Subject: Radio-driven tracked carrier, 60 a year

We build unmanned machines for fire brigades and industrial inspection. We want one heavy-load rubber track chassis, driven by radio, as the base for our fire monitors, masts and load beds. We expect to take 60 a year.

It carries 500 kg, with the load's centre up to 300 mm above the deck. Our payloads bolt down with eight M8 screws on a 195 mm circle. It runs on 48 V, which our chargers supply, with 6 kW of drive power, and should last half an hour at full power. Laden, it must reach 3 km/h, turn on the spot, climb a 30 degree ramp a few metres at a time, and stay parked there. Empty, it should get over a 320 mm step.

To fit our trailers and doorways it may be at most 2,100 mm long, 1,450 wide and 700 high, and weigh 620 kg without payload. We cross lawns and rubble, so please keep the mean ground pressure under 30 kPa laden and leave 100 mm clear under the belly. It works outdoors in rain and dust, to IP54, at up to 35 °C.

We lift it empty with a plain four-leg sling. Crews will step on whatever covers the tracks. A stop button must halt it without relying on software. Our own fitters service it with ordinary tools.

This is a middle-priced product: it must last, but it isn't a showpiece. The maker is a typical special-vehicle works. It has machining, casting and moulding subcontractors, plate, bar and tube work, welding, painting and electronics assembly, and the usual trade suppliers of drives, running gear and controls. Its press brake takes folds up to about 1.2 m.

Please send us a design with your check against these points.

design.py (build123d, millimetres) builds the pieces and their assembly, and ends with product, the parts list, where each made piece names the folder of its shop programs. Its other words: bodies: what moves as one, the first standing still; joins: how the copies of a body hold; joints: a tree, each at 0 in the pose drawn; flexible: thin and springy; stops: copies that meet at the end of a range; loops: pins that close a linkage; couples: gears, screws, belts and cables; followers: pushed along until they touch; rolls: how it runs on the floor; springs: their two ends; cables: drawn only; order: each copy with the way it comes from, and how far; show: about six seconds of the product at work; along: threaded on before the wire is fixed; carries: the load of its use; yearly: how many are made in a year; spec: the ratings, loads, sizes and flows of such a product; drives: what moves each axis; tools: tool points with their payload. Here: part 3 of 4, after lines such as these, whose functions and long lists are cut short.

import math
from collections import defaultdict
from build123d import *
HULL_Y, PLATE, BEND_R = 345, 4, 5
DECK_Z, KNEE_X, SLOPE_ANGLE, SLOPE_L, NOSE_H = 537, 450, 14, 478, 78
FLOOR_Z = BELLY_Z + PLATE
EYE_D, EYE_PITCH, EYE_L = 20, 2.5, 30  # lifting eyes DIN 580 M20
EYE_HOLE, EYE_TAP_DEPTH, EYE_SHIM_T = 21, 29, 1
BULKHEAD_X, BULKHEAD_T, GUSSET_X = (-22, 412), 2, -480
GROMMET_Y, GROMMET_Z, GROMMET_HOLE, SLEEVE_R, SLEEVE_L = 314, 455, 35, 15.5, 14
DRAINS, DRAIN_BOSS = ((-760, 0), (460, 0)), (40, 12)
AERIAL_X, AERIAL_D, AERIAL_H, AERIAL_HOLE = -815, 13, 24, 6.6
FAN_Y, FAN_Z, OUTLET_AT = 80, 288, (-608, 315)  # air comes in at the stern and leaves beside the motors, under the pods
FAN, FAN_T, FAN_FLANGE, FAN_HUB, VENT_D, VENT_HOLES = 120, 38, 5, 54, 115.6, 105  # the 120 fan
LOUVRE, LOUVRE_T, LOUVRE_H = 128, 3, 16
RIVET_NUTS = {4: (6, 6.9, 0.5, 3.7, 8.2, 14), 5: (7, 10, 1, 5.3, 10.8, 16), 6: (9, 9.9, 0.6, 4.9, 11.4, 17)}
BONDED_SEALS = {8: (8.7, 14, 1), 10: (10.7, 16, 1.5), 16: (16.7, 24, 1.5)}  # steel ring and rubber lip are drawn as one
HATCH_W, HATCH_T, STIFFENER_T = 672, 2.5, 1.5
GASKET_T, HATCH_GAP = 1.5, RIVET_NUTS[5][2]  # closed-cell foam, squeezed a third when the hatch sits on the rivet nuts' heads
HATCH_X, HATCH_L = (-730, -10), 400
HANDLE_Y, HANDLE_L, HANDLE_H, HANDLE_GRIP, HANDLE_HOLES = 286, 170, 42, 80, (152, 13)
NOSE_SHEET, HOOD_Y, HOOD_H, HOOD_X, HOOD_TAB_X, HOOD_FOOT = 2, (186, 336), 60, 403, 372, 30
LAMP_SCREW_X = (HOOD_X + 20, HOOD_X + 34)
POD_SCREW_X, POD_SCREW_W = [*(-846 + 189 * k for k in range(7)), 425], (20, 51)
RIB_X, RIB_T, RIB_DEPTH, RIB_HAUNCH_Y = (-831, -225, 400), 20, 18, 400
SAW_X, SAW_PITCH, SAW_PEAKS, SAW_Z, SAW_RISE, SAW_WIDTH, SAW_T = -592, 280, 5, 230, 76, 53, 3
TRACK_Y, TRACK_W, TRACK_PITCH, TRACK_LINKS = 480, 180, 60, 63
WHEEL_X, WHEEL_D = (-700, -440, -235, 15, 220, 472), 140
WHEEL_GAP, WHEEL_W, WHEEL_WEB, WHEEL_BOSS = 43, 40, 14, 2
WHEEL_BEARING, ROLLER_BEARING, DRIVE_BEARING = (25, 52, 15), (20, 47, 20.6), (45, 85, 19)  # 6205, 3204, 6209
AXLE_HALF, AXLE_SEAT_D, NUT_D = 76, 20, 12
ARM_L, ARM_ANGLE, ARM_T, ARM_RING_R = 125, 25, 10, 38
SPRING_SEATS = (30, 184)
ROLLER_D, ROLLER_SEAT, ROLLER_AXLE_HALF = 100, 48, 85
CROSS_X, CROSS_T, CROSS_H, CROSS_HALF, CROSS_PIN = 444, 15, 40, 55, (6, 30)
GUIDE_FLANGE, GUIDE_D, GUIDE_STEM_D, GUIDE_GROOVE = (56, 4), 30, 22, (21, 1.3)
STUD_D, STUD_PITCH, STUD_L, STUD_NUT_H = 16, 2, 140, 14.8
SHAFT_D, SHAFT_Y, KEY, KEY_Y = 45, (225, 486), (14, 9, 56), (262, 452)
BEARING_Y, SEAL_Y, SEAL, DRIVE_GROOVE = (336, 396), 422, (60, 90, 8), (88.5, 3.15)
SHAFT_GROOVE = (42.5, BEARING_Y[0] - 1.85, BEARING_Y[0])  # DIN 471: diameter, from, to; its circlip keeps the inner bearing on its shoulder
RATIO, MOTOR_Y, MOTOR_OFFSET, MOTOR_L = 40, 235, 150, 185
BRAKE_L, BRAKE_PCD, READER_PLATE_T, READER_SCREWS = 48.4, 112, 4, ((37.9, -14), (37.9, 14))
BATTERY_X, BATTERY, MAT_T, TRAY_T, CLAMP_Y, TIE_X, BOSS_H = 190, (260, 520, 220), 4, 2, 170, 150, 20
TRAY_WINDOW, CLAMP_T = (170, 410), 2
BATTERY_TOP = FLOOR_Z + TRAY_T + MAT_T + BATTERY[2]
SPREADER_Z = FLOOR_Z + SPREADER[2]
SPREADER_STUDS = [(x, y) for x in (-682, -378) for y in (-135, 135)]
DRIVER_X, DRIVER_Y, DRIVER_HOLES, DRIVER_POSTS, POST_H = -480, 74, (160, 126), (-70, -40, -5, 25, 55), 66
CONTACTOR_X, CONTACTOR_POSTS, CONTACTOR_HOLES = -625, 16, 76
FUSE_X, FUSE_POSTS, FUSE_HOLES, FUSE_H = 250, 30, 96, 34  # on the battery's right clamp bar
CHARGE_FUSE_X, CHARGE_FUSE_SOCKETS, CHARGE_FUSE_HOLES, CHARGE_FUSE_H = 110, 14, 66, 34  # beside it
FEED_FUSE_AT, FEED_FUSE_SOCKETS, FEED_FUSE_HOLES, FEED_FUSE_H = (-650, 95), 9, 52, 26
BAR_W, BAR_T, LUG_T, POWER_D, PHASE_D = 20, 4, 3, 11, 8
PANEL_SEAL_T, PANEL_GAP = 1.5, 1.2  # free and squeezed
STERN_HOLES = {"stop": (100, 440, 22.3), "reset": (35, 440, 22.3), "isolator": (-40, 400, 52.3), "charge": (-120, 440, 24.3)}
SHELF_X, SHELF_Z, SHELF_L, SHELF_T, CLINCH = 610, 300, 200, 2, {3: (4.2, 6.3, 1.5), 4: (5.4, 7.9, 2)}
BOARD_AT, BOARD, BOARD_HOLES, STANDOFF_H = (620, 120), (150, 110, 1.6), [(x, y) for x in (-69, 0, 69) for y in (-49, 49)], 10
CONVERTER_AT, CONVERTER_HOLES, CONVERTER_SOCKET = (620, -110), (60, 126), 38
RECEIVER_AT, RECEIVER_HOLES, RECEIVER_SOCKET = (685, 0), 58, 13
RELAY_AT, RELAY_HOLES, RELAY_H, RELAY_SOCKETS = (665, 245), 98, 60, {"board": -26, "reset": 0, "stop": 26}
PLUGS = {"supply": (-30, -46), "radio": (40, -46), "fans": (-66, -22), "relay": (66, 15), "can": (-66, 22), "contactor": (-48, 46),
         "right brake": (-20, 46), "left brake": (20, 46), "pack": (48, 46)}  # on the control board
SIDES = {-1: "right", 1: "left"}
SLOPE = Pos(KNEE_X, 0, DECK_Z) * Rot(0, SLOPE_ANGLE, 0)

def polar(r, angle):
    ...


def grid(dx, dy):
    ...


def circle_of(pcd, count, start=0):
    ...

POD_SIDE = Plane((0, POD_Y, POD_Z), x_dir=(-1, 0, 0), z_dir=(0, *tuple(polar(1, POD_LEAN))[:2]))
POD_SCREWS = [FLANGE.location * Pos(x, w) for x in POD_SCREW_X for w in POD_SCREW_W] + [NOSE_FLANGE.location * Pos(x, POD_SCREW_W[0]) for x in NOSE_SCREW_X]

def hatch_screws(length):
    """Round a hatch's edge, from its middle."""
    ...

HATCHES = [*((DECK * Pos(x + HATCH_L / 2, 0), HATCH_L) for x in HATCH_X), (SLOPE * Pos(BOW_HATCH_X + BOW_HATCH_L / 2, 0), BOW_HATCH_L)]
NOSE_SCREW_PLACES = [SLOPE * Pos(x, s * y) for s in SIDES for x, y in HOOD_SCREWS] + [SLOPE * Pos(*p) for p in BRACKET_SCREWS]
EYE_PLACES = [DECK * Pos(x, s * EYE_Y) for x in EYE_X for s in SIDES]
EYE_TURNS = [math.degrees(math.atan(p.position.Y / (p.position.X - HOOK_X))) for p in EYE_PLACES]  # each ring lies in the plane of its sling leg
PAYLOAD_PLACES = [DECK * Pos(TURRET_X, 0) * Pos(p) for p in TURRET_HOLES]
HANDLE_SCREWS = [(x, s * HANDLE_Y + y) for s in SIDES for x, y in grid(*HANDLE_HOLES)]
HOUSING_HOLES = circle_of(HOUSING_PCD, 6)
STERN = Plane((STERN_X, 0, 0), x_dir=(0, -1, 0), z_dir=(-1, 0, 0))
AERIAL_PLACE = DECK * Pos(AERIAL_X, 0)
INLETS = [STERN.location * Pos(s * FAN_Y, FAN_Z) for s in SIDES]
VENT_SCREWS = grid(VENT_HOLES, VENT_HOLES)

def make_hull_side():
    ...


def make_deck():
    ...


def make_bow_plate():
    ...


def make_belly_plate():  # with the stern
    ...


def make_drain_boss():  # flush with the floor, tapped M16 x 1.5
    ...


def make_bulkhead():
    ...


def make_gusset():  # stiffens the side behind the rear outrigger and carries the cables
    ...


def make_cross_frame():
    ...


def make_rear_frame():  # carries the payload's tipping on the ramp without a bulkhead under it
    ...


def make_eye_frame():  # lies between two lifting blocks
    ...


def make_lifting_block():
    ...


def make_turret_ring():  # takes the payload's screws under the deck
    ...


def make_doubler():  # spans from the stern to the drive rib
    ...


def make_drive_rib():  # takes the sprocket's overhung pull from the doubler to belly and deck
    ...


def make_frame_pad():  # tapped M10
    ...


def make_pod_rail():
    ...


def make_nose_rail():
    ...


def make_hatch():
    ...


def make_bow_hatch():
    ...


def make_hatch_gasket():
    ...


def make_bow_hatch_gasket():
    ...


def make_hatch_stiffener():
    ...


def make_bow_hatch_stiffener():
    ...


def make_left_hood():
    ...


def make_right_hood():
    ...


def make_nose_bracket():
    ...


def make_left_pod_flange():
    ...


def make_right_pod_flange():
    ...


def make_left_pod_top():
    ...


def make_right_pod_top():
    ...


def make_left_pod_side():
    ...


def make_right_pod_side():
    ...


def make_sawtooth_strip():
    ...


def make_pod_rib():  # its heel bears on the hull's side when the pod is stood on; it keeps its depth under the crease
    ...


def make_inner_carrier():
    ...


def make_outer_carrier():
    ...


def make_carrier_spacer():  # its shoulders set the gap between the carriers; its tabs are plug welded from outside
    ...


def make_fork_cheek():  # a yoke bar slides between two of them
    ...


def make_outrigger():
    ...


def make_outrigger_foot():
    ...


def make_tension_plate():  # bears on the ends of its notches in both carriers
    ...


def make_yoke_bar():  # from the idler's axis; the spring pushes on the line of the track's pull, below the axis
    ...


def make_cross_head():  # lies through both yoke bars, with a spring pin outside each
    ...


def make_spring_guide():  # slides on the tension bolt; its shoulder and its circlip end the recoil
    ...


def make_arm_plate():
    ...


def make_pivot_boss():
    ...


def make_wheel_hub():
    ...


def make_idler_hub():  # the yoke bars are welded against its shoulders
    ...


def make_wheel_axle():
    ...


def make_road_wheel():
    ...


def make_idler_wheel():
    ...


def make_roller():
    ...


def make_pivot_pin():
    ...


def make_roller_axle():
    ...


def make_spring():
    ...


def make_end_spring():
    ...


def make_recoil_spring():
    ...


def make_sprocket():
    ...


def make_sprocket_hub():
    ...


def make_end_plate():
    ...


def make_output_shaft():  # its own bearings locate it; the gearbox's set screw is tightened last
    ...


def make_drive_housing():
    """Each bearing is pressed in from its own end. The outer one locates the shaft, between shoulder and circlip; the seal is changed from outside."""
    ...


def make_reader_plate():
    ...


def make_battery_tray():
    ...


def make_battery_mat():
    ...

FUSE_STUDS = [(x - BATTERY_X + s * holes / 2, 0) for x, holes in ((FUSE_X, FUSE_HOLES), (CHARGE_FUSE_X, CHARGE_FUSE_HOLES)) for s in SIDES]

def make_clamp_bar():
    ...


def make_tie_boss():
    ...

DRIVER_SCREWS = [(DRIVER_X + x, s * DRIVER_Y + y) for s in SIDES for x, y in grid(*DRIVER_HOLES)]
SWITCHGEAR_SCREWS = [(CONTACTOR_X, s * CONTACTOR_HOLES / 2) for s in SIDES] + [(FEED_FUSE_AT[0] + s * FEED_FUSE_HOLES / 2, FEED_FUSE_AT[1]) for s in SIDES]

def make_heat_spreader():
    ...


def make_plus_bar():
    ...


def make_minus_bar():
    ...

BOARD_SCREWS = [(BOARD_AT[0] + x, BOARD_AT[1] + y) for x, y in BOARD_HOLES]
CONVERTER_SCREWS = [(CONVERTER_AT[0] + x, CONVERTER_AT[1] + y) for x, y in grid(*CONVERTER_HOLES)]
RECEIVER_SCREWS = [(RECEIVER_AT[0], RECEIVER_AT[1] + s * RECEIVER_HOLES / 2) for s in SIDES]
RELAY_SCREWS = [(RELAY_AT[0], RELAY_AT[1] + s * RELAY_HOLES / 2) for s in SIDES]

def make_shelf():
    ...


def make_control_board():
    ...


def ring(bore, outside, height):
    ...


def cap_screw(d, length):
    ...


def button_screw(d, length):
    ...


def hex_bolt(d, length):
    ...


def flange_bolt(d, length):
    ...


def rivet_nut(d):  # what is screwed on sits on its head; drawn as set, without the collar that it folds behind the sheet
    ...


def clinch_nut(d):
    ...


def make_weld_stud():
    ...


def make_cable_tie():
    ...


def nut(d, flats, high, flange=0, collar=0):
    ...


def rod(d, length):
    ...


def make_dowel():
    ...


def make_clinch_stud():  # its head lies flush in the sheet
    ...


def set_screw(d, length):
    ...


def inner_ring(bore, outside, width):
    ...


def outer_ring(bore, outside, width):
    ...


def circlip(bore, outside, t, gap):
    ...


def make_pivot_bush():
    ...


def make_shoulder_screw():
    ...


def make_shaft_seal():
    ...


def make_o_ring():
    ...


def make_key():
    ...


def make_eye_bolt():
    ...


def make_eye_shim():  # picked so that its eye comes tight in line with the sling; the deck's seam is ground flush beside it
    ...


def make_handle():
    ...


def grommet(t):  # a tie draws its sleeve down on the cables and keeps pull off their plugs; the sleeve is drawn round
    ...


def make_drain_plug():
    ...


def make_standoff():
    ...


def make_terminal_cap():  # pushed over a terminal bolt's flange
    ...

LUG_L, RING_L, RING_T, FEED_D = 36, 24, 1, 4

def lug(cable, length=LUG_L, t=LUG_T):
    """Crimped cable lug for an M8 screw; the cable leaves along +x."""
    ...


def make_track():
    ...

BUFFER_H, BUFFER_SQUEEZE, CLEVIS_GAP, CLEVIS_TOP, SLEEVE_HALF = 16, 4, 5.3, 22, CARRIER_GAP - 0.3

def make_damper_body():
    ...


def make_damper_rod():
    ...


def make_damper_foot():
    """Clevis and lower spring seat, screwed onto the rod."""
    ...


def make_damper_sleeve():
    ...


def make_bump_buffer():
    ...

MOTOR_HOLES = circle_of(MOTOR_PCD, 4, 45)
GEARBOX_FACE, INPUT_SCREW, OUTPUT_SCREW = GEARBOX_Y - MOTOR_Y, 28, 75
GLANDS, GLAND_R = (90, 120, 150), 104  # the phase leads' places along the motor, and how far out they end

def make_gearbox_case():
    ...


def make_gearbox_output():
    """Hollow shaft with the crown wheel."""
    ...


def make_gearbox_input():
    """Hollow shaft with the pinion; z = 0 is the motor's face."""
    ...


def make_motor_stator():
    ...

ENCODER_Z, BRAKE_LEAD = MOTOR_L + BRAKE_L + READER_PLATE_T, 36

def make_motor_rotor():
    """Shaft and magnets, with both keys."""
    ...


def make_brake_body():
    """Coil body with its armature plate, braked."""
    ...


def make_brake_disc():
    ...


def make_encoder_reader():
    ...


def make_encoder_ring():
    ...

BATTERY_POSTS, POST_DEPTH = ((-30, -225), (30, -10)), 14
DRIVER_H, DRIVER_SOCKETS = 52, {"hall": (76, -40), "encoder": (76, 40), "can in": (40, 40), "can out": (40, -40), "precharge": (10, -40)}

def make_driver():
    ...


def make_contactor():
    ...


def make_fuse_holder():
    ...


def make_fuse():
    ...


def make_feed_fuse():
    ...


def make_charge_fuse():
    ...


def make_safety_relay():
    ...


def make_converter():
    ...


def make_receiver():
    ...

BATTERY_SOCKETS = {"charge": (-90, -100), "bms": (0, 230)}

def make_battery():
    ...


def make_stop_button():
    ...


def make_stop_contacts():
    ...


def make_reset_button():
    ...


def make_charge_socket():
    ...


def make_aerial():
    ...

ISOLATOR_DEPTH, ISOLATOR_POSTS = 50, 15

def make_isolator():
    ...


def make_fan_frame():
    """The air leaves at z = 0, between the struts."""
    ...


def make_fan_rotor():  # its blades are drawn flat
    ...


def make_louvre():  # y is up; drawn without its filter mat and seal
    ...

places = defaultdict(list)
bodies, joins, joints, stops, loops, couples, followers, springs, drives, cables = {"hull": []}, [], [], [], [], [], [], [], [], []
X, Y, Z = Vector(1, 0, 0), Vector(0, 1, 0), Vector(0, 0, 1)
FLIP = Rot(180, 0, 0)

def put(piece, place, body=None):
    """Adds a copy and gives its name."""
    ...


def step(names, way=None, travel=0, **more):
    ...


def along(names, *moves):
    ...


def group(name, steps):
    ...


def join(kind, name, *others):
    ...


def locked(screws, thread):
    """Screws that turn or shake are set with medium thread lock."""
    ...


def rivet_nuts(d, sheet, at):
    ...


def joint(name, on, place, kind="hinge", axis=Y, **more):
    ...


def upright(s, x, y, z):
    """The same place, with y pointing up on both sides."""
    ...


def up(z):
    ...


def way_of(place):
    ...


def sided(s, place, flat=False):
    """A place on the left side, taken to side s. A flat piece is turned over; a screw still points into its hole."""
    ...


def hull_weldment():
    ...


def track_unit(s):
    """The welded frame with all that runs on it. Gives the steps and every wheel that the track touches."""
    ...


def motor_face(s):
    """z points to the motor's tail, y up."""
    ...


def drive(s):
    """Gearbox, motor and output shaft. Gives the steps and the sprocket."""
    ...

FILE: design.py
def pod(s):
    out, name, hand = Y * s, f"{SIDES[s]} pod", SIDES[s].title()
    flange, top, side = (put(f"{hand} pod {part}", Location()) for part in ("flange", "top", "side"))
    strip = put("Sawtooth strip", sided(s, POD_SIDE.location * up(SAW_T / 2), flat=True))
    ribs = [put("Pod rib", Pos(x, 0) * Rot(0, 0, 90 - 90 * s)) for x in RIB_X]
    join("weld", top, flange, side, *ribs)
    join("weld", side, strip, *ribs)
    at = [sided(s, p) for p in POD_SCREWS]
    screws, main = [put("Pod screw", p) for p in at], 2 * len(POD_SCREW_X)
    return [group(name, [step(top), step(ribs, -Z, 60), step(side, out, 40), step(flange, Z, 40), step(strip, out, 20)]), step("@" + name, out, 320),
            step(locked(screws[:main], f"Pod rail-{(s + 3) // 2}"), way_of(at[0]), 25), step(locked(screws[main:], f"Nose rail-{(s + 3) // 2}"), way_of(at[-1]), 25)]


def deck_fittings():
    steps, normal = [], way_of(SLOPE)
    for k, (place, length) in enumerate(HATCHES):
        name, n, top = "Hatch" if length == HATCH_L else "Bow hatch", way_of(place), place * up(HATCH_GAP + HATCH_T)
        lid, seal, arrow = put(name, place * up(HATCH_GAP)), put(f"{name} gasket", place * up(HATCH_GAP - GASKET_T)), put(f"{name} stiffener", top)
        join("weld", lid, arrow)
        join("glue", lid, seal)
        nuts, heads = rivet_nuts(4, lid, [top * Pos(*p) for p in HANDLE_SCREWS]), top * up(RIVET_NUTS[4][2])
        handles = [put("Handle", heads * Pos(0, s * HANDLE_Y)) for s in SIDES]
        screws = [put("Handle screw", heads * Pos(*p, 4)) for p in HANDLE_SCREWS]
        steps += [group(f"hatch {k + 1}", [step(lid), step(arrow, n, 20), step(nuts, n, 20), step(handles, n, 20), step(screws, n, 20), step(seal, -n, 20)]), step(f"@hatch {k + 1}", n, 60),
                  step([put("Hatch screw", top * Pos(*p)) for p in hatch_screws(length)], n, 20)]
    heads = RIVET_NUTS[6][2]
    drains = [Pos(x, y, FLOOR_Z - DRAIN_BOSS[1]) * FLIP for x, y in DRAINS]
    fittings = [put(n, SLOPE * up(heads)) for n in ("Right hood", "Left hood", "Nose bracket")]
    for s, cover in zip(SIDES, fittings):
        hood_steps = [step(cover)]
        for wall, k in zip(HOOD_Y, (-s, s)):
            at = [SLOPE * Plane((x, s * wall, heads + HOOD_H / 2), z_dir=Y * k).location for x in LAMP_SCREW_X]
            hood_steps += [step([put("Lamp screw", p) for p in at], Y * k, 15), step([put("Lock nut M4", p * up(-NOSE_SHEET) * FLIP) for p in at], Y * -k, 15)]
        steps.append(group(f"{SIDES[s]} hood", hood_steps))
    return steps + [step("@right hood", normal, 70), step("@left hood", normal, 70), step(fittings[2], normal, 70),
                    step([put("Hood screw", p * up(heads + NOSE_SHEET)) for p in NOSE_SCREW_PLACES], normal, 20),
                    step([put("Eye shim", p) for p in EYE_PLACES], Z, 10),
                    step([put("Eye bolt", p * up(EYE_SHIM_T) * Rot(0, 0, turn)) for p, turn in zip(EYE_PLACES, EYE_TURNS)], Z, 40),
                    step([put("Bonded seal M8", p) for p in PAYLOAD_PLACES], Z, 10), step([put("Payload screw", p * up(BONDED_SEALS[8][2])) for p in PAYLOAD_PLACES], Z, 25),
                    step([put("Bonded seal M16", p) for p in drains], -Z, 10), step([put("Drain plug", p * up(BONDED_SEALS[16][2])) for p in drains], -Z, 25)]


lugs, FROM_HATCH = {}, (X * 230, Z * 250)


def capped_bolt(place):
    bolt, cap = put("Terminal bolt", place), put("Terminal cap", place)
    join("press", cap, bolt)
    return bolt, cap


def terminal(name, place, piece, steps, under=0, moves=None):
    """A lug and its bolt on a post; the cable leaves along the place's x. under: what lies between post and lug."""
    lugs[name] = place * Pos(LUG_L, 0, under + (POWER_D if piece == "Power lug" else PHASE_D) / 2 + 0.5)
    steps += [along(part, *(moves or [way_of(place) * 200])) for part in (put(piece, place * up(under)), *capped_bolt(place * up(under + LUG_T)))]

def feed_terminal(name, place, steps):
    lugs[name] = place * Pos(RING_L, 0, FEED_D / 2 + 0.5)
    steps.append(step(put("Ring terminal", place), Z, 200))


def on_stern(name):
    y, z, _ = STERN_HOLES[name]
    return STERN.location * Pos(-y, z, PANEL_GAP)


def louvre(place, screw_piece, behind, *way_in):
    """On the outside of the hull at place. behind: what its screws hold inside; way_in: that of their nuts."""
    return [step(put("Louvre", place), way_of(place), 30), step([put(screw_piece, place * Pos(*p, LOUVRE_T)) for p in VENT_SCREWS], way_of(place), 70),
            along([put("Lock nut M4", place * Pos(*p, -PLATE - behind) * FLIP) for p in VENT_SCREWS], *way_in)]


def outlets():
    return [part for s in SIDES for part in louvre(upright(s, OUTLET_AT[0], HULL_Y, OUTLET_AT[1]), "Vent screw", 0, Y * (-100 * s), Z * 400)]


FANS = [place * up(-PLATE - FAN_T) for place in INLETS]


def fans():
    steps = []
    for k, (inlet, place) in enumerate(zip(INLETS, FANS), 1):
        steps.append(along([put("Fan frame", place), put("Fan rotor", place, f"fan {k}")], X * 300, Z * 400))
        joint(f"fan {k}", "hull", place, axis=X)
        steps += louvre(inlet, "Fan screw", FAN_T, X * 300, Z * 400)
    return steps


def electrics():
    turn = lambda a: Rot(0, 0, a)
    spreader = put("Heat spreader", up(FLOOR_Z))
    units = [put("Motor driver", Pos(DRIVER_X, s * DRIVER_Y, SPREADER_Z)) for s in SIDES] + [put("Contactor", Pos(CONTACTOR_X, 0, SPREADER_Z)), put("Feed fuse", Pos(*FEED_FUSE_AT, SPREADER_Z))]
    screws = [put("Unit screw", Pos(x, y, SPREADER_Z + 4.5)) for x, y in DRIVER_SCREWS + SWITCHGEAR_SCREWS]
    posts, plus, minus = SPREADER_Z + POST_H, DRIVER_X + DRIVER_POSTS[0], DRIVER_X + DRIVER_POSTS[1]
    bars = [put("Plus bar", Pos(plus, 0, posts)), put("Minus bar", Pos(minus, 0, posts))]
    bar_bolts = [Pos(x, s * DRIVER_Y, posts + BAR_T) for x in (plus, minus) for s in SIDES] + [Pos(CONTACTOR_X + CONTACTOR_POSTS, 0, posts + BAR_T)]
    steps = [step(spreader), step(units, Z, 90), step(screws, Z, 25), step(bars, Z, 30), *(step(parts, Z, 25) for parts in zip(*map(capped_bolt, bar_bolts)))]
    feed_terminal("feed minus", Pos(minus, 0, posts + BAR_T) * turn(-60), steps)
    terminal("minus bar", Pos(minus, 0, posts), "Power lug", steps, BAR_T + RING_T)
    steps.append(step(put("Flange nut M8", Pos(minus, 0, posts) * FLIP), -Z, 15))
    feed_terminal("feed plus", Pos(CONTACTOR_X - CONTACTOR_POSTS, 0, posts) * turn(90), steps)
    terminal("contactor", Pos(CONTACTOR_X - CONTACTOR_POSTS, 0, posts) * turn(180), "Power lug", steps, RING_T)
    for s in SIDES:
        for k, x in enumerate(DRIVER_POSTS[2:]):
            terminal((s, k), Pos(DRIVER_X + x, s * DRIVER_Y, posts) * turn(90 * s), "Phase lug", steps)
    steps = [group("power plate", steps), step("@power plate", Z, 420), step([put("Flange nut M8", Pos(x, y, SPREADER_Z)) for x, y in SPREADER_STUDS], Z, 400)]

    for name, piece, size in (("stop", "Stop button", 22), ("reset", "Reset button", 22), ("isolator", "Isolator", 52), ("charge", "Charge socket", 24)):
        wall = on_stern(name) * up(-PANEL_GAP)
        steps += [step(put(f"Panel seal {size}", on_stern(name) * up(-PANEL_SEAL_T)), -X, 70), step(put(piece, on_stern(name)), -X, 70), along(put(f"Panel nut {size}", wall * up(-PLATE) * FLIP), *FROM_HATCH)]
    steps.append(along(put("Stop contacts", on_stern("stop")), *FROM_HATCH))
    for s, name, angle in ((-1, "isolator out", -115), (1, "isolator in", 8)):
        terminal(name, on_stern("isolator") * Pos(s * ISOLATOR_POSTS, 0, -ISOLATOR_DEPTH) * turn(angle) * FLIP, "Power lug", steps, moves=FROM_HATCH)
    steps += [step(put("Panel seal 6", AERIAL_PLACE * up(PANEL_GAP - PANEL_SEAL_T)), Z, 30), step(put("Aerial", AERIAL_PLACE * up(PANEL_GAP)), Z, 30),
              along(put("Panel nut 6", AERIAL_PLACE * up(-PLATE) * FLIP), Z * -30, *FROM_HATCH)]

    shelf = up(SHELF_Z)
    steps += [step([put("Standoff", shelf * Pos(*p)) for p in BOARD_SCREWS] + [put("Converter", shelf * Pos(*CONVERTER_AT)), put("Receiver", shelf * Pos(*RECEIVER_AT))], Z, 260),
              step(put("Safety relay", shelf * Pos(*RELAY_AT)), Z, 260),
              step(put("Control board", shelf * Pos(*BOARD_AT, STANDOFF_H)), Z, 250),
              step([put("Board screw", shelf * Pos(*p, STANDOFF_H + BOARD[2])) for p in BOARD_SCREWS] + [put("Board screw", shelf * Pos(*p, 2)) for p in RECEIVER_SCREWS]
                   + [put("Converter screw", shelf * Pos(*p, 2.5)) for p in CONVERTER_SCREWS + RELAY_SCREWS], Z, 20)]

    grommets, relief = [], []
    for s in SIDES:
        for x, piece, plate in (*((x, "Grommet", f"Bulkhead-{k + 1}") for k, x in enumerate(BULKHEAD_X)), (GUSSET_X, "Gusset grommet", f"Gusset-{(s + 3) // 2}")):
            grommets.append(put(piece, Pos(x, s * GROMMET_Y, GROMMET_Z) * Rot(0, 90, 0)))
            relief.append(put("Cable tie", places[piece][-1] * up(5 - SLEEVE_L)))
            join("snap", grommets[-1], plate)
            join("tie", relief[-1], grommets[-1])
    ties = [Pos(BATTERY_X + x, y) for x, y in grid(2 * TIE_X, 2 * CLAMP_Y)]
    mat = put("Battery mat", Pos(BATTERY_X, 0, FLOOR_Z + TRAY_T))
    join("glue", mat, "Battery tray-1")
    clamps = [put("Clamp bar", Pos(BATTERY_X, s * CLAMP_Y, BATTERY_TOP)) for s in SIDES]
    on_clamp = lambda x, z=0: Pos(x, -CLAMP_Y, BATTERY_TOP + CLAMP_T + z)
    studs = [put("Clinch stud", on_clamp(BATTERY_X + x, -CLAMP_T)) for x, _ in FUSE_STUDS]
    join("press", clamps[0], *studs)
    steps += [step(grommets, X, 25), step(relief, in_place="tied"), step(mat, Z, 420), step(put("Battery", Pos(BATTERY_X, 0, BATTERY_TOP - BATTERY[2])), Z, 420),
              step([put("Tie rod", p * up(FLOOR_Z + 242)) for p in ties], Z, 400),
              group("fuse bar", [step(clamps[0]), step(studs, -Z, 20)]), step("@fuse bar", Z, 200), step(clamps[1], Z, 200),
              step([put("Flange nut M8", p * up(BATTERY_TOP + CLAMP_T)) for p in ties], Z, 30),
              step([put("Fuse holder", on_clamp(FUSE_X)), put("Charge fuse", on_clamp(CHARGE_FUSE_X))], Z, 200),
              step([put("Lock nut M5", on_clamp(BATTERY_X + x, 4.5)) for x, _ in FUSE_STUDS], Z, 200), step(put("Fuse", on_clamp(FUSE_X, FUSE_H)), Z, 200)]
    for s, name, angle in ((-1, "fuse in", 90), (1, "fuse out", 235)):
        terminal(name, on_clamp(FUSE_X + s * FUSE_POSTS, FUSE_H) * turn(angle), "Power lug", steps, 1)
    for name, (x, y), angle in zip(("battery minus", "battery plus"), BATTERY_POSTS, (205, -90)):
        terminal(name, Pos(BATTERY_X + x, y, BATTERY_TOP + 10) * turn(angle), "Power lug", steps)
    return steps


order = hull_weldment() + outlets()
for s in SIDES:
    drive_steps, sprocket = drive(s)
    unit_steps, wheels = track_unit(s)
    track = put("Track", Pos(0, s * TRACK_Y))
    order += drive_steps + unit_steps + [step(track, in_place="wound")]  # it is endless, and is worked on from the side with the idler run back
    couples += [{"follows": name, "drive": f"{SIDES[s]} track", "between": [wheel, sprocket], "belt": track} for name, wheel in wheels]
order += fans() + electrics() + pod(-1) + pod(1) + deck_fittings()


def driving(turned_by, seconds, *lifted):
    arms = {f"{side} arm {k}": 16 * (k in lifted) for side in SIDES.values() for k in range(1, len(WHEEL_X) + 1)}
    return {"move": {**{f"{side} track": turned_by for side in SIDES.values()}, **arms}, "seconds": seconds, "steady": True}


show = [driving(150, 0.9), driving(260, 0.6, 5, 6), driving(370, 0.6, 3, 4), driving(480, 0.6, 1, 2), driving(630, 0.9), {**driving(0, 2.4), "steady": False}]


# ---------------------------------------------------------------- cables
# 48 V rail: battery (51.2 V, 200 A, 400 A for 30 s) - 200 A fuse, 160 from its post - isolator - contactor - bus bars - both drivers, in 35 mm2. Neither pole is on the hull.
#   Each driver is set to draw 95 A from the rail at most; charging ends at 90 %, which leaves room for what the motors give back downhill.
#   Precharge: 1.5 mm2 from the 10 A fuse, ahead of the contactor, to each driver's precharge input (1 A); the board closes the contactor once both report 90 % of the pack's volts.
# 24 V rail: converter (10 A, fed in 2.5 mm2 through a 10 A fuse behind the isolator) - control board - safety relay, contactor coil 0.3 A, two brakes 1.25 A each, two fans 0.28 A each.
# 5 V and 3.3 V rails: made on the control board (0.5 A), for its processor, its watchdog, its tilt sensor and the receiver.
# Motors: three 16 mm2 phases each from their driver (100 A, 200 A peak); Hall sensors, thermistor and encoder go to the same driver.
# Brakes, contactor and fans: one output each on the control board; 36 V clamps let the coils drop out within 60 ms.
# Drivers and the battery's protection board: CAN from the control board, terminated in the pack and the last driver; a fourth core carries the drivers' enable.
# Stop button: both contacts go to the safety relay, which cuts the 24 V of contactor coil and brakes with one channel and the drivers' enable with the other.
#   It stays off until the reset button is pressed, whose loop runs through the contactor's mirror contact.
# Receiver: SBUS to the control board, low-loss coaxial lead to the aerial on the deck. Charge socket: through a 30 A fuse on the battery to its charge port.
def cable(d, colour, *corners):
    """Straight between corners, and bent there to four diameters."""
    p = [Vector(c) for c in corners]
    ways = [(b - a).normalized() for a, b in zip(p, p[1:])]
    through = [(p[0], ways[0])]
    for q, a, b in zip(p[1:], ways, ways[1:]):
        half = math.radians(a.get_angle(b) / 2)
        back = 4 * d * math.tan(half)
        through += [(q - a * back, a), (q + (b - a).normalized() * (back * math.tan(half / 2)), (a + b).normalized()), (q + b * back, b)]
    cables.append({"d": d, "finish": f"{colour} rubber", "through": [["hull", list(q), list(way)] for q, way in [*through, (p[-1], ways[-1])]]})


def off_lug(name, length):
    return lugs[name].position, (lugs[name] * Pos(length, 0)).position


def off_socket(x, y, z, height):
    return (x, y, z), (x, y, height)


def off_board(name, height):
    return off_socket(BOARD_AT[0] + PLUGS[name][0], BOARD_AT[1] + PLUGS[name][1], SHELF_Z + STANDOFF_H + BOARD[2], height)


def off_driver(s, name, height):
    return off_socket(DRIVER_X + DRIVER_SOCKETS[name][0], s * DRIVER_Y + DRIVER_SOCKETS[name][1], SPREADER_Z + DRIVER_H + 8, height)


def off_battery(name, height):
    return off_socket(BATTERY_X + BATTERY_SOCKETS[name][0], BATTERY_SOCKETS[name][1], BATTERY_TOP + 10, height)


def off_relay(name, height):
    return off_socket(RELAY_AT[0], RELAY_AT[1] + RELAY_SOCKETS[name], SHELF_Z + RELAY_H + 8, height)


def off_motor(s, above, behind, towards):
    start = (motor_face(s) * Pos(0, above, behind)).position
    return start, start + towards


def off_fan(k, aside, rise):
    return [(FANS[k] * Pos(aside, FAN / 2 + y, FAN_FLANGE / 2)).position for y in (0, rise)]


def off_stern(name, depth, length):
    return [(on_stern(name) * up(-z)).position for z in (depth, depth + length)]


def lane(s, offset, *xs):
    """Along the wall of side s, through its grommets."""
    return [(x, s * GROMMET_Y + offset[0], GROMMET_Z + offset[1]) for x in xs]


def signal_lane(k, *xs):
    return lane(1, tuple(polar(9, 45 * k)), *xs)


def power_cables():
    cable(POWER_D, "red", *off_lug("battery plus", 15), *off_lug("fuse in", 15)[::-1])
    cable(POWER_D, "red", *off_lug("fuse out", 60), *lane(-1, (-5.8, -4), 60, -615), *off_lug("isolator in", 45)[::-1])
    cable(POWER_D, "black", *off_lug("battery minus", 25), *lane(-1, (5.8, -4), 16, -95), *off_lug("minus bar", 160)[::-1])
    cable(POWER_D, "red", *off_lug("contactor", 90), *off_lug("isolator out", 30)[::-1])  # comes down between the fans, clear of their screws
    charging = lambda s, height: off_socket(CHARGE_FUSE_X + s * CHARGE_FUSE_SOCKETS, -CLAMP_Y, BATTERY_TOP + CLAMP_T + CHARGE_FUSE_H + 8, height)
    cable(8, "orange", *off_battery("charge", 455), *charging(1, 455)[::-1])
    cable(8, "orange", *charging(-1, 490), *lane(-1, (-5, 35), 95), *lane(-1, (-5, 7), 25, -650), *off_stern("charge", 26, 50)[::-1])
    inlet = CONVERTER_AT[1] - CONVERTER_SOCKET
    fused = lambda s, height, aside=0: off_socket(FEED_FUSE_AT[0] + s * FEED_FUSE_SOCKETS, FEED_FUSE_AT[1] + aside, SPREADER_Z + FEED_FUSE_H + 8, height)
    tap = lugs["feed plus"].position
    cable(FEED_D, "red", tap, *fused(1, tap.Z)[::-1])
    for colour, start, offset, x in (("red", fused(-1, 480), (3, 9), -600), ("black", (*off_lug("feed minus", 22), (-330, -40, 300)), (9, 5), -90)):
        cable(FEED_D, colour, *start, *lane(-1, offset, x, 470), *off_socket(CONVERTER_AT[0] + 6 - offset[0], inlet, SHELF_Z + 40, 400 + 3 * offset[1])[::-1])
    cable(6, "black", *off_socket(CONVERTER_AT[0], CONVERTER_AT[1] + CONVERTER_SOCKET, SHELF_Z + 40, 375), *off_board("supply", 375)[::-1])
    for s in SIDES:
        cable(3, "red", *fused(-1, 280, s * FEED_D), *off_driver(s, "precharge", 280)[::-1])
        for k, behind in enumerate(GLANDS):
            lead, gland = off_lug((s, k), 36), off_motor(s, GLAND_R, behind, Z * 38)
            cable(PHASE_D, "orange", *lead, (gland[1].X, lead[1].Y, gland[1].Z), *gland[::-1])


def signal_cables():
    for s in SIDES:
        hall, encoder = off_motor(s, 80, GLANDS[1] + 60, X * 23), off_motor(s, 50, ENCODER_Z + 5, Z * 50)
        cable(5, "grey", *hall, *off_driver(s, "hall", hall[0].Z)[::-1])
        cable(4.5, "grey", *encoder, *off_driver(s, "encoder", encoder[1].Z)[::-1])
    brake = lambda s, rise: off_motor(s, 72, MOTOR_L + BRAKE_LEAD, Z * rise)[::-1]
    cable(5, "black", *off_board("left brake", 375), *signal_lane(7, 480, -300), *brake(1, 45))
    cable(5, "black", *off_board("right brake", 365), *signal_lane(6, 470, -200), *brake(-1, 55))
    cable(4, "black", *off_board("contactor", 340), *lane(1, (0, 0), 525, -560), *off_socket(CONTACTOR_X, 22, SPREADER_Z + 64, 430)[::-1])
    cable(5, "violet", *off_board("can", 440), *signal_lane(4, 450, -120), *off_driver(1, "can in", 460)[::-1])
    cable(5, "violet", *off_driver(1, "can out", 265), *off_driver(-1, "can in", 265)[::-1])
    cable(7, "grey", *off_relay("board", 405), *off_board("relay", 405)[::-1])
    cable(4, "grey", *off_relay("reset", 455), (560, 250, 470), *signal_lane(3, 460, -600), *off_stern("reset", 36, 50)[::-1])
    cable(5, "yellow", *off_relay("stop", 460), (560, 275, 478), *signal_lane(2, 475, -630), *off_stern("stop", 47, 40)[::-1])
    cable(4, "black", *off_board("fans", 420), (585, 280, 430), *signal_lane(0, 555, -662), (-810, 130, 412), *off_fan(0, 0, 45)[::-1])
    cable(3, "black", *off_fan(0, 6, 18), (-795, 50, FAN_Z + FAN / 2 + 18), (-795, -60, FAN_Z + FAN / 2 + 18), *off_fan(1, 0, 18)[::-1])
    cable(5, "violet", *off_board("pack", 400), *signal_lane(5, 455, 330), *off_battery("bms", 425)[::-1])
    cable(5, "black", *off_socket(RECEIVER_AT[0], RECEIVER_AT[1] - RECEIVER_SOCKET, SHELF_Z + 22, 440), (700, 325, 445), *signal_lane(1, 590, -650), (-680, 270, 485),
          *off_socket(AERIAL_X, 0, DECK_Z + PANEL_GAP - 14, 485)[::-1])
    cable(4, "grey", *off_socket(RECEIVER_AT[0], RECEIVER_AT[1] + RECEIVER_SOCKET, SHELF_Z + 22, 355), *off_board("radio", 355)[::-1])


power_cables()
signal_cables()


def copies(name, piece):
    return [place * piece for place in places[name]]


if __name__ == "__main__":
    assembly = Compound(children=[
        *copies("Hull side", make_hull_side()),  # Hull side
        *copies("Deck", make_deck()),  # Deck
        *copies("Bow plate", make_bow_plate()),  # Bow plate
        *copies("Belly plate", make_belly_plate()),  # Belly plate
        *copies("Drain boss", make_drain_boss()),  # Drain boss
        *copies("Bulkhead", make_bulkhead()),  # Bulkhead
        *copies("Gusset", make_gusset()),  # Gusset
        *copies("Cross frame", make_cross_frame()),  # Cross frame
        *copies("Rear frame", make_rear_frame()),  # Rear frame
        *copies("Eye frame", make_eye_frame()),  # Eye frame
        *copies("Lifting block", make_lifting_block()),  # Lifting block
        *copies("Turret ring", make_turret_ring()),  # Turret ring
        *copies("Doubler", make_doubler()),  # Doubler
        *copies("Drive rib", make_drive_rib()),  # Drive rib
        *copies("Frame pad", make_frame_pad()),  # Frame pad
        *copies("Pod rail", make_pod_rail()),  # Pod rail
        *copies("Nose rail", make_nose_rail()),  # Nose rail
        *copies("Shelf", make_shelf()),  # Shelf
        *copies("Battery tray", make_battery_tray()),  # Battery tray
        *copies("Tie boss", make_tie_boss()),  # Tie boss
        *copies("Hatch", make_hatch()),  # Hatch
        *copies("Bow hatch", make_bow_hatch()),  # Bow hatch
        *copies("Hatch stiffener", make_hatch_stiffener()),  # Hatch stiffener
        *copies("Bow hatch stiffener", make_bow_hatch_stiffener()),  # Bow hatch stiffener
        *copies("Hatch gasket", make_hatch_gasket()),  # Hatch gasket
        *copies("Bow hatch gasket", make_bow_hatch_gasket()),  # Bow hatch gasket
        *copies("Left hood", make_left_hood()),  # Left hood
        *copies("Right hood", make_right_hood()),  # Right hood
        *copies("Nose bracket", make_nose_bracket()),  # Nose bracket
        *copies("Left pod flange", make_left_pod_flange()),  # Left pod flange
        *copies("Right pod flange", make_right_pod_flange()),  # Right pod flange
        *copies("Left pod top", make_left_pod_top()),  # Left pod top
        *copies("Right pod top", make_right_pod_top()),  # Right pod top
        *copies("Left pod side", make_left_pod_side()),  # Left pod side
        *copies("Right pod side", make_right_pod_side()),  # Right pod side
        *copies("Sawtooth strip", make_sawtooth_strip()),  # Sawtooth strip
        *copies("Pod rib", make_pod_rib()),  # Pod rib
        *copies("Inner carrier", make_inner_carrier()),  # Inner carrier
        *copies("Outer carrier", make_outer_carrier()),  # Outer carrier
        *copies("Carrier spacer", make_carrier_spacer()),  # Carrier spacer
        *copies("Fork cheek", make_fork_cheek()),  # Fork cheek
        *copies("Outrigger", make_outrigger()),  # Outrigger
        *copies("Outrigger foot", make_outrigger_foot()),  # Outrigger foot
        *copies("Tension plate", make_tension_plate()),  # Tension plate
        *copies("Yoke bar", make_yoke_bar()),  # Yoke bar
        *copies("Cross head", make_cross_head()),  # Cross head
        *copies("Spring guide", make_spring_guide()),  # Spring guide
        *copies("Arm plate", make_arm_plate()),  # Arm plate
        *copies("Pivot boss", make_pivot_boss()),  # Pivot boss
        *copies("Wheel hub", make_wheel_hub()),  # Wheel hub
        *copies("Idler hub", make_idler_hub()),  # Idler hub
        *copies("Wheel axle", make_wheel_axle()),  # Wheel axle
        *copies("Pivot pin", make_pivot_pin()),  # Pivot pin
        *copies("Roller axle", make_roller_axle()),  # Roller axle
        *copies("Road wheel", make_road_wheel()),  # Road wheel
        *copies("Idler wheel", make_idler_wheel()),  # Idler wheel
        *copies("Roller", make_roller()),  # Roller
        *copies("Spring", make_spring()),  # Spring
        *copies("End spring", make_end_spring()),  # End spring
        *copies("Recoil spring", make_recoil_spring()),  # Recoil spring
        *copies("Sprocket", make_sprocket()),  # Sprocket
        *copies("Sprocket hub", make_sprocket_hub()),  # Sprocket hub
        *copies("End plate", make_end_plate()),  # End plate
        *copies("Output shaft", make_output_shaft()),  # Output shaft
        *copies("Drive housing", make_drive_housing()),  # Drive housing
        *copies("Reader plate", make_reader_plate()),  # Reader plate
        *copies("Battery mat", make_battery_mat()),  # Battery mat
        *copies("Clamp bar", make_clamp_bar()),  # Clamp bar
        *copies("Heat spreader", make_heat_spreader()),  # Heat spreader
        *copies("Plus bar", make_plus_bar()),  # Plus bar
        *copies("Minus bar", make_minus_bar()),  # Minus bar
        *copies("Control board", make_control_board()),  # Control board
        *copies("Track", make_track()),  # Track
        *copies("Damper body", make_damper_body()),  # Damper body
        *copies("Damper rod", make_damper_rod()),  # Damper rod
        *copies("Damper foot", make_damper_foot()),  # Damper foot
        *copies("Damper sleeve", make_damper_sleeve()),  # Damper sleeve
        *copies("Bump buffer", make_bump_buffer()),  # Bump buffer
        *copies("Shoulder screw", make_shoulder_screw()),  # Shoulder screw
        *copies("Eye bush", ring(10, 12, ARM_T)),  # Eye bush
        *copies("Pivot bush", make_pivot_bush()),  # Pivot bush
        *copies("Wheel bearing outer ring", outer_ring(*WHEEL_BEARING)),  # Wheel bearing outer ring
        *copies("Wheel bearing inner ring", inner_ring(*WHEEL_BEARING)),  # Wheel bearing inner ring
        *copies("Roller bearing outer ring", outer_ring(*ROLLER_BEARING)),  # Roller bearing outer ring
        *copies("Roller bearing inner ring", inner_ring(*ROLLER_BEARING)),  # Roller bearing inner ring
        *copies("Drive bearing outer ring", outer_ring(*DRIVE_BEARING)),  # Drive bearing outer ring
        *copies("Drive bearing inner ring", inner_ring(*DRIVE_BEARING)),  # Drive bearing inner ring
        *copies("Pin circlip", circlip(23.9, 30, 1.2, 4.2)),  # Pin circlip
        *copies("Guide circlip", circlip(GUIDE_GROOVE[0], 26.6, 1.2, 3.6)),  # Guide circlip
        *copies("Spring pin", ring(3.6, *CROSS_PIN)),  # Spring pin
        *copies("Roller circlip", circlip(41, 49.5, 1.75, 9)),  # Roller circlip
        *copies("Drive circlip", circlip(74, DRIVE_GROOVE[0], 3, 14)),  # Drive circlip
        *copies("Shaft circlip", circlip(SHAFT_GROOVE[0], 51.9, 1.75, 7)),  # Shaft circlip
        *copies("Axle nut", nut(12, 18, 12, flange=26)),  # Axle nut
        *copies("Flange nut M8", nut(8, 13, 8, flange=17.9)),  # Flange nut M8
        *copies("Damper bolt", cap_screw(10, 70)),  # Damper bolt
        *copies("Damper nut", nut(10, 16, 8.4)),  # Damper nut
        *copies("Tension bolt", hex_bolt(STUD_D, STUD_L)),  # Tension bolt
        *copies("Tension nut", nut(STUD_D, 24, STUD_NUT_H)),  # Tension nut
        *copies("Frame screw", cap_screw(10, 20)),  # Frame screw
        *copies("Frame dowel", make_dowel()),  # Frame dowel
        *copies("Housing screw", cap_screw(10, 45)),  # Housing screw
        *copies("Motor screw", cap_screw(8, 25)),  # Motor screw
        *copies("Brake screw", cap_screw(6, 65)),  # Brake screw
        *copies("Reader screw", cap_screw(3, 10)),  # Reader screw
        *copies("Encoder set screw", set_screw(4, 5)),  # Encoder set screw
        *copies("Sprocket bolt", flange_bolt(12, 35)),  # Sprocket bolt
        *copies("Key", make_key()),  # Key
        *copies("Shaft seal", make_shaft_seal()),  # Shaft seal
        *copies("O-ring", make_o_ring()),  # O-ring
        *copies("Gearbox case", make_gearbox_case()),  # Gearbox case
        *copies("Gearbox output", make_gearbox_output()),  # Gearbox output
        *copies("Gearbox input", make_gearbox_input()),  # Gearbox input
        *copies("Input set screw", set_screw(6, 6)),  # Input set screw
        *copies("Output set screw", set_screw(8, 8)),  # Output set screw
        *copies("Motor stator", make_motor_stator()),  # Motor stator
        *copies("Motor rotor", make_motor_rotor()),  # Motor rotor
        *copies("Brake body", make_brake_body()),  # Brake body
        *copies("Brake disc", make_brake_disc()),  # Brake disc
        *copies("Encoder reader", make_encoder_reader()),  # Encoder reader
        *copies("Encoder ring", make_encoder_ring()),  # Encoder ring
        *copies("Pod screw", button_screw(8, 10)),  # Pod screw
        *copies("Hatch screw", button_screw(5, 16)),  # Hatch screw
        *copies("Hood screw", button_screw(6, 16)),  # Hood screw
        *copies("Lamp screw", button_screw(4, 8)),  # Lamp screw
        *copies("Vent screw", button_screw(4, 20)),  # Vent screw
        *copies("Fan screw", cap_screw(4, 55)),  # Fan screw
        *copies("Lock nut M4", nut(4, 7, 3.2, collar=1.8)),  # Lock nut M4
        *copies("Lock nut M5", nut(5, 8, 4.7, collar=1.5)),  # Lock nut M5
        *copies("Handle", make_handle()),  # Handle
        *copies("Handle screw", button_screw(4, 16)),  # Handle screw
        *copies("Rivet nut M4", rivet_nut(4)),  # Rivet nut M4
        *copies("Rivet nut M5", rivet_nut(5)),  # Rivet nut M5
        *copies("Rivet nut M6", rivet_nut(6)),  # Rivet nut M6
        *copies("Clinch nut M3", clinch_nut(3)),  # Clinch nut M3
        *copies("Clinch nut M4", clinch_nut(4)),  # Clinch nut M4
        *copies("Clinch stud", make_clinch_stud()),  # Clinch stud
        *copies("Bonded seal M8", ring(*BONDED_SEALS[8])),  # Bonded seal M8
        *copies("Bonded seal M10", ring(*BONDED_SEALS[10])),  # Bonded seal M10
        *copies("Bonded seal M16", ring(*BONDED_SEALS[16])),  # Bonded seal M16
        *copies("Eye bolt", make_eye_bolt()),  # Eye bolt
        *copies("Eye shim", make_eye_shim()),  # Eye shim
        *copies("Payload screw", cap_screw(8, 16)),  # Payload screw
        *copies("Drain plug", make_drain_plug()),  # Drain plug
        *copies("Weld stud", make_weld_stud()),  # Weld stud
        *copies("Battery", make_battery()),  # Battery
        *copies("Tie rod", rod(8, 240)),  # Tie rod
        *copies("Motor driver", make_driver()),  # Motor driver
        *copies("Contactor", make_contactor()),  # Contactor
        *copies("Fuse holder", make_fuse_holder()),  # Fuse holder
        *copies("Fuse", make_fuse()),  # Fuse
        *copies("Feed fuse", make_feed_fuse()),  # Feed fuse
        *copies("Charge fuse", make_charge_fuse()),  # Charge fuse
        *copies("Safety relay", make_safety_relay()),  # Safety relay
        *copies("Fan frame", make_fan_frame()),  # Fan frame
        *copies("Fan rotor", make_fan_rotor()),  # Fan rotor
        *copies("Louvre", make_louvre()),  # Louvre
        *copies("Isolator", make_isolator()),  # Isolator
        *copies("Stop button", make_stop_button()),  # Stop button
        *copies("Stop contacts", make_stop_contacts()),  # Stop contacts
        *copies("Reset button", make_reset_button()),  # Reset button
        *copies("Charge socket", make_charge_socket()),  # Charge socket
        *copies("Aerial", make_aerial()),  # Aerial
        *copies("Panel nut 22", nut(22, 26, 4)),  # Panel nut 22
        *copies("Panel nut 24", nut(24, 29, 4)),  # Panel nut 24
        *copies("Panel nut 52", nut(52, 60, 6)),  # Panel nut 52
        *copies("Panel nut 6", nut(6.35, 9, 3)),  # Panel nut 6
        *copies("Panel seal 22", ring(22, 28, PANEL_SEAL_T)),  # Panel seal 22
        *copies("Panel seal 24", ring(24, 32, PANEL_SEAL_T)),  # Panel seal 24
        *copies("Panel seal 52", ring(52, 68, PANEL_SEAL_T)),  # Panel seal 52
        *copies("Panel seal 6", ring(6.35, AERIAL_D, PANEL_SEAL_T)),  # Panel seal 6
        *copies("Converter", make_converter()),  # Converter
        *copies("Receiver", make_receiver()),  # Receiver
        *copies("Standoff", make_standoff()),  # Standoff
        *copies("Board screw", button_screw(3, 6)),  # Board screw
        *copies("Converter screw", button_screw(4, 8)),  # Converter screw
        *copies("Unit screw", cap_screw(5, 12)),  # Unit screw
        *copies("Terminal bolt", flange_bolt(8, 16)),  # Terminal bolt
        *copies("Terminal cap", make_terminal_cap()),  # Terminal cap
        *copies("Power lug", lug(POWER_D)),  # Power lug
        *copies("Ring terminal", lug(FEED_D, RING_L, RING_T)),  # Ring terminal
        *copies("Phase lug", lug(PHASE_D)),  # Phase lug
        *copies("Cable tie", make_cable_tie()),  # Cable tie
        *copies("Grommet", grommet(BULKHEAD_T)),  # Grommet
        *copies("Gusset grommet", grommet(PLATE)),  # Gusset grommet
    ])

S235, S355, C45, ALUMINIUM = "mild steel S235", "structural steel S355", "steel C45", "aluminium 6061-T6"
SAND, BLACK, ZINC = "#dab76c paint", "black paint", "zinc steel"
DAMPER = "hydraulic coil-over damper, 35 stroke, with bump buffer and top sleeve"
GEARBOX = "right-angle hypoid gearbox 40:1, 700 N m, hollow shaft 45, for a 130 motor flange"
MOTOR = "brushless DC motor 48 V 3000 W 3000 rpm, flange 130, Hall sensors, thermistor, tail shaft"
BRAKE = "fail-safe motor holding brake 23 N m, 128 across, coil 24 V 1.25 A, with plug"
ENCODER = "ring encoder 5 V with sealed reader, 15 bore, 16384 steps"
STOP = "latching mushroom emergency stop switch, 22 hole, two NC contacts 10 A"
AXIAL_FAN = "axial fan 120 x 120 x 38, 24 V 0.28 A, 185 m3/h, ribbed frame"
COARSE = {3: 0.5, 4: 0.7, 5: 0.8, 6: 1, 8: 1.25, 10: 1.5, 12: 1.75, 16: 2}


def made(folder, material, finish, *threads):
    return {"folder": folder, "material": material, "finish": finish, **({"threads": list(threads)} if threads else {})}


def unit(name, material, finish, grams, *threads):
    return {"bought": name, "material": material, "finish": finish, "grams": grams, **({"threads": list(threads)} if threads else {})}


def tapped(d, start, end, pitch=None):
    return {"male": False, "d": d, "pitch": pitch or COARSE[d], "from": list(start), "to": list(end)}


def threaded(d, z0, z1, pitch=None):
    return {**tapped(d, (0, 0, z0), (0, 0, z1), pitch), "male": True}


def axle_threads(seat, end):
    return [threaded(NUT_D, s * (seat + 0.5), s * end) for s in SIDES]

def closed_nut(d, grams):
    _, _, _, start, end, _ = RIVET_NUTS[d]
    return unit(f"closed-end blind rivet nut M{d}, sealed under its head, steel", "steel", ZINC, grams, tapped(d, (0, 0, -start), (0, 0, -end)))


def posts(at, top):
    return [tapped(8, (x, y, top), (x, y, top - POST_DEPTH)) for x, y in at]


product = {
    "name": "Heavy-load rubber track chassis",
    "yearly": 60,
    "pieces": {
        "Hull side": made("hull_side", S235, SAND),
        "Deck": made("deck", S235, SAND),
        "Bow plate": made("bow_plate", S235, SAND),
        "Belly plate": made("belly_plate", S235, SAND),
        "Drain boss": made("drain_boss", S235, SAND, tapped(16, (0, 0, 0), (0, 0, DRAIN_BOSS[1]), 1.5)),
        "Bulkhead": made("bulkhead", S235, SAND),
        "Gusset": made("gusset", S235, SAND),
        "Cross frame": made("cross_frame", S235, SAND),
        "Rear frame": made("rear_frame", S235, SAND),
        "Eye frame": made("eye_frame", S235, SAND),
        "Lifting block": made("lifting_block", S235, SAND),
        "Turret ring": made("turret_ring", S235, SAND),
        "Doubler": made("doubler", S235, SAND),
        "Drive rib": made("drive_rib", S235, SAND),
        "Frame pad": made("frame_pad", S235, SAND),
        "Pod rail": made("pod_rail", S235, SAND),
        "Nose rail": made("nose_rail", S235, SAND),
        "Shelf": made("shelf", S235, SAND),
        "Battery tray": made("battery_tray", S235, SAND),
        "Tie boss": made("tie_boss", S235, SAND, tapped(8, (0, 0, BOSS_H), (0, 0, 0))),
        "Hatch": made("hatch", S235, SAND),
        "Bow hatch": made("bow_hatch", S235, SAND),
        "Hatch stiffener": made("hatch_stiffener", S235, SAND),
        "Bow hatch stiffener": made("bow_hatch_stiffener", S235, SAND),
        "Hatch gasket": made("hatch_gasket", "foam", "black rubber"),
        "Bow hatch gasket": made("bow_hatch_gasket", "foam", "black rubber"),
        "Left hood": made("left_hood", S235, SAND),
        "Right hood": made("right_hood", S235, SAND),
        "Nose bracket": made("nose_bracket", S235, SAND),
        "Left pod flange": made("left_pod_flange", S235, SAND),
        "Right pod flange": made("right_pod_flange", S235, SAND),
        "Left pod top": made("left_pod_top", S235, SAND),
        "Right pod top": made("right_pod_top", S235, SAND),
        "Left pod side": made("left_pod_side", S235, SAND),
        "Right pod side": made("right_pod_side", S235, SAND),
        "Sawtooth strip": made("sawtooth_strip", S235, SAND),
        "Pod rib": made("pod_rib", S355, SAND),
        "Inner carrier": made("inner_carrier", S355, SAND),
        "Outer carrier": made("outer_carrier", S355, SAND),
        "Carrier spacer": made("carrier_spacer", S355, SAND),
        "Fork cheek": made("fork_cheek", S355, SAND),
        "Outrigger": made("outrigger", S355, SAND),
        "Outrigger foot": made("outrigger_foot", S355, SAND),
        "Tension plate": made("tension_plate", S355, SAND),
        "Yoke bar": made("yoke_bar", S355, SAND),
        "Cross head": made("cross_head", S355, ZINC),
        "Spring guide": made("spring_guide", C45, ZINC),
        "Arm plate": made("arm_plate", S355, SAND),
        "Pivot boss": made("pivot_boss", S355, SAND),
        "Wheel hub": made("wheel_hub", S355, SAND),
        "Idler hub": made("idler_hub", S355, SAND),
        "Wheel axle": made("wheel_axle", C45, ZINC, *axle_threads(WHEEL_GAP + WHEEL_WEB, AXLE_HALF)),
        "Pivot pin": made("pivot_pin", C45, ZINC),
        "Roller axle": made("roller_axle", C45, ZINC, *axle_threads(ROLLER_SEAT + ROLLER_BEARING[2], ROLLER_AXLE_HALF)),
        "Road wheel": made("road_wheel", ALUMINIUM, BLACK),
        "Idler wheel": made("idler_wheel", ALUMINIUM, BLACK),
        "Roller": made("roller", ALUMINIUM, BLACK),
        "Spring": made("spring", "spring steel", "red paint"),
        "End spring": made("end_spring", "spring steel", "blue paint"),
        "Recoil spring": made("recoil_spring", "spring steel", "red paint"),
        "Sprocket": made("sprocket", "wear steel 450 HB", BLACK),
        "Sprocket hub": made("sprocket_hub", C45, ZINC),
        "End plate": made("end_plate", S355, ZINC),
        "Output shaft": made("output_shaft", "alloy steel 42CrMo4", "blackened steel"),
        "Drive housing": made("drive_housing", ALUMINIUM, BLACK),
        "Reader plate": made("reader_plate", S235, ZINC),
        "Battery mat": made("battery_mat", "rubber EPDM", "black rubber"),
        "Clamp bar": made("clamp_bar", S235, ZINC),
        "Heat spreader": made("heat_spreader", ALUMINIUM, "aluminium"),
        "Plus bar": made("plus_bar", "copper", "red paint"),
        "Minus bar": made("minus_bar", "copper", BLACK),
        "Control board": made("control_board", "FR4", "green plastic"),
        "Track": unit("rubber track 180 x 60 x 63, steel cores and cords", "rubber NR", "black rubber", 26900),
        "Damper body": unit(DAMPER, "steel", "black paint", 330),
        "Damper rod": unit(DAMPER, "steel", "chrome", 70, threaded(10, CLEVIS_TOP - 3, SPRING_SEATS[0])),
        "Damper foot": unit("damper clevis with spring seat 46, M10", "steel", ZINC, 120, tapped(10, (0, 0, SPRING_SEATS[0]), (0, 0, CLEVIS_TOP - 3)),
                            tapped(8, (0, -CLEVIS_GAP, 0), (0, -CLEVIS_GAP - 8, 0))),
        "Damper sleeve": unit(DAMPER, "steel", ZINC, 65),
        "Bump buffer": unit(DAMPER, "TPU", "black rubber", 8),
        "Shoulder screw": unit("shoulder screw 10 x 16, M8, ISO 7379, 12.9", "alloy steel 12.9", "blackened steel", 24.1, threaded(8, -2.8, -13)),
        "Eye bush": unit("wrapped composite bush 10 x 12 x 10", "mild steel strip with sintered bronze and PTFE lining", "tin-plated steel", 2.6),
        "Pivot bush": unit("flanged sintered bush 25 x 32 x 20, flange 39 x 3.5", "sintered bronze", "bronze", 50.4),
        "Wheel bearing outer ring": unit("ball bearing 6205-2RS, 25 x 52 x 15", "bearing steel 100Cr6", "steel", 88),
        "Wheel bearing inner ring": unit("ball bearing 6205-2RS, 25 x 52 x 15", "bearing steel 100Cr6", "steel", 42),
        "Roller bearing outer ring": unit("double-row ball bearing 3204-2RS, 20 x 47 x 20.6", "bearing steel 100Cr6", "steel", 115),
        "Roller bearing inner ring": unit("double-row ball bearing 3204-2RS, 20 x 47 x 20.6", "bearing steel 100Cr6", "steel", 45),
        "Drive bearing outer ring": unit("ball bearing 6209-2RS, 45 x 85 x 19", "bearing steel 100Cr6", "steel", 280),
        "Drive bearing inner ring": unit("ball bearing 6209-2RS, 45 x 85 x 19", "bearing steel 100Cr6", "steel", 135),
        "Pin circlip": unit("shaft circlip DIN 471 25 x 1.2, groove 23.9 x 1.3", "spring steel", "blackened steel", 1.8),
        "Guide circlip": unit("shaft circlip DIN 471 22 x 1.2", "spring steel", "blackened steel", 1.5),
        "Spring pin": unit("slotted spring pin ISO 8752 6 x 30", "spring steel", "blackened steel", 4.1),
        "Roller circlip": unit("bore circlip DIN 472 47 x 1.75, groove 49.5 x 1.85", "spring steel", "blackened steel", 6.5),
        "Drive circlip": unit("bore circlip DIN 472 85 x 3, groove 88.5 x 3.15", "spring steel", "blackened steel", 35),
        "Shaft circlip": unit("shaft circlip DIN 471 45 x 1.75, groove 42.5 x 1.85", "spring steel", "blackened steel", 7.5),
        "Axle nut": unit("serrated flange nut M12, class 8, zinc plated, DIN 6923", "steel", ZINC, 22.3, tapped(12, (0, 0, 0), (0, 0, 12))),
        "Flange nut M8": unit("serrated flange nut M8, class 8, zinc plated, DIN 6923", "steel", ZINC, 7.9, tapped(8, (0, 0, 0), (0, 0, 8))),
        "Damper bolt": {"bought": "ISO4762 M10x70"},
        "Damper nut": {"bought": "ISO4032 M10"},
        "Tension bolt": {"bought": "ISO4017 M16x140"},
        "Tension nut": unit("all-metal two-way self-locking nut M16, class 10", "steel", ZINC, 36, tapped(16, (0, 0, 0), (0, 0, STUD_NUT_H))),
        "Frame screw": {"bought": "ISO4762 M10x20"},
        "Frame dowel": {"bought": "ISO2338 8x20"},
        "Housing screw": {"bought": "ISO4762 M10x45"},
        "Motor screw": {"bought": "ISO4762 M8x25"},
        "Brake screw": {"bought": "ISO4762 M6x65"},
        "Reader screw": {"bought": "ISO4762 M3x10"},
        "Encoder set screw": {"bought": "ISO4026 M4x5"},
        "Sprocket bolt": unit("hex flange bolt M12 x 35, class 10.9, zinc flake, DIN 6921", "steel", ZINC, 53, threaded(12, -3.5, -35)),
        "Key": unit("feather key 14 wide, 9 high, 56 long, round ends", C45, "steel", 52),
        "Shaft seal": unit("rotary shaft seal 60 x 90 x 8, type AS, nbr", "rubber NBR", "black rubber", 42),
        "O-ring": {"bought": "ORING 155x3"},
        "Gearbox case": unit(GEARBOX, "aluminium A380", "silver paint", 8500, *(tapped(10, (p.X, p.Y, GEARBOX_FACE), (p.X, p.Y, GEARBOX_FACE - 24)) for p in HOUSING_HOLES),
                             *(tapped(8, (MOTOR_OFFSET, p.X, p.Y), (MOTOR_OFFSET - 16, p.X, p.Y)) for p in MOTOR_HOLES)),
        "Gearbox output": unit(GEARBOX, "steel", "steel", 4200, tapped(8, (32.5, 0, OUTPUT_SCREW), (SHAFT_D / 2, 0, OUTPUT_SCREW))),
        "Gearbox input": unit(GEARBOX, "steel", "steel", 800, tapped(6, (0, 19, -INPUT_SCREW), (0, 11, -INPUT_SCREW))),
        "Input set screw": {"bought": "ISO4026 M6x6"},
        "Output set screw": {"bought": "ISO4026 M8x8"},
        "Motor stator": unit(MOTOR, "steel", "black paint", 8300, *(tapped(6, (p.X, p.Y, MOTOR_L), (p.X, p.Y, MOTOR_L - 14)) for p in circle_of(BRAKE_PCD, 3, 30))),
        "Motor rotor": unit(MOTOR, "steel", "steel", 3700),
        "Brake body": unit(BRAKE, S235, ZINC, 2344),
        "Brake disc": unit(BRAKE, "steel hub, aluminium disc with linings", "black paint", 255),
        "Encoder reader": unit(ENCODER, "zinc", "zinc", 32),
        "Encoder ring": unit(ENCODER, S235, "blackened steel", 112, tapped(4, (13.5, 0, 14), (7.5, 0, 14))),
        "Pod screw": {"bought": "ISO7380 M8x10", "finish": "blackened steel"},
        "Hatch screw": {"bought": "ISO7380 M5x16", "finish": SAND},
        "Hood screw": {"bought": "ISO7380 M6x16", "finish": "blackened steel"},
        "Lamp screw": {"bought": "ISO7380 M4x8", "finish": SAND},
        "Vent screw": {"bought": "ISO7380 M4x20", "finish": "stainless steel"},
        "Fan screw": {"bought": "ISO4762 M4x55", "finish": "stainless steel"},
        "Lock nut M4": {"bought": "ISO10511 M4"},
        "Lock nut M5": {"bought": "ISO7040 M5"},
        "Handle": unit("bridge handle 170 x 42, four holes", "stainless steel 304", "chrome", 210),
        "Handle screw": {"bought": "ISO7380 M4x16", "finish": "stainless steel"},
        "Rivet nut M4": closed_nut(4, 1.7),
        "Rivet nut M5": closed_nut(5, 2.9),
        "Rivet nut M6": closed_nut(6, 4.8),
        "Clinch nut M3": {"bought": "CLINCH M3"},
        "Clinch nut M4": {"bought": "CLINCH M4"},
        "Clinch stud": {"bought": "STUD M5x15"},
        "Bonded seal M8": unit("bonded seal M8, 8.7 x 14 x 1, nitrile, 400 bar", "steel", ZINC, 0.6),
        "Bonded seal M10": unit("bonded seal M10, 10.7 x 16 x 1.5, nitrile, 400 bar", "steel", ZINC, 1),
        "Bonded seal M16": unit("bonded seal M16, 16.7 x 24 x 1.5, nitrile, 400 bar", "steel", ZINC, 2.1),
        "Eye bolt": unit("eye bolt DIN580 M20, 1200 kg, steel C15E, zinc-plated", "forged steel C15E", ZINC, 419, threaded(EYE_D, 0, -EYE_L, EYE_PITCH)),
        "Eye shim": unit("shim washer 21 x 40 x 1, steel, zinc-plated, from a set of 0.75 to 2 in steps of 0.05", "steel", ZINC, 7.1),
        "Payload screw": {"bought": "ISO4762 M8x16", "finish": SAND},
        "Drain plug": unit("screw plug DIN908 M16x1.5, steel, hexagon socket 8", S235, ZINC, 22.3, threaded(16, 0, -12, 1.5)),
        "Weld stud": unit("weld stud M8 x 20, ISO 13918 PT, steel 4.8, copper plated", S235, "copper", 6.7, threaded(8, 2, 20)),
        "Battery": unit("LiFePO4 battery pack 51.2 V 105 Ah 200 A, 400 A for 30 s, with protection board (BMS), thermistor, heater and two handles", "steel", "dark blue paint", 46000, *posts(BATTERY_POSTS, BATTERY[2] + 10)),
        "Tie rod": {"bought": "ROD M8x240"},
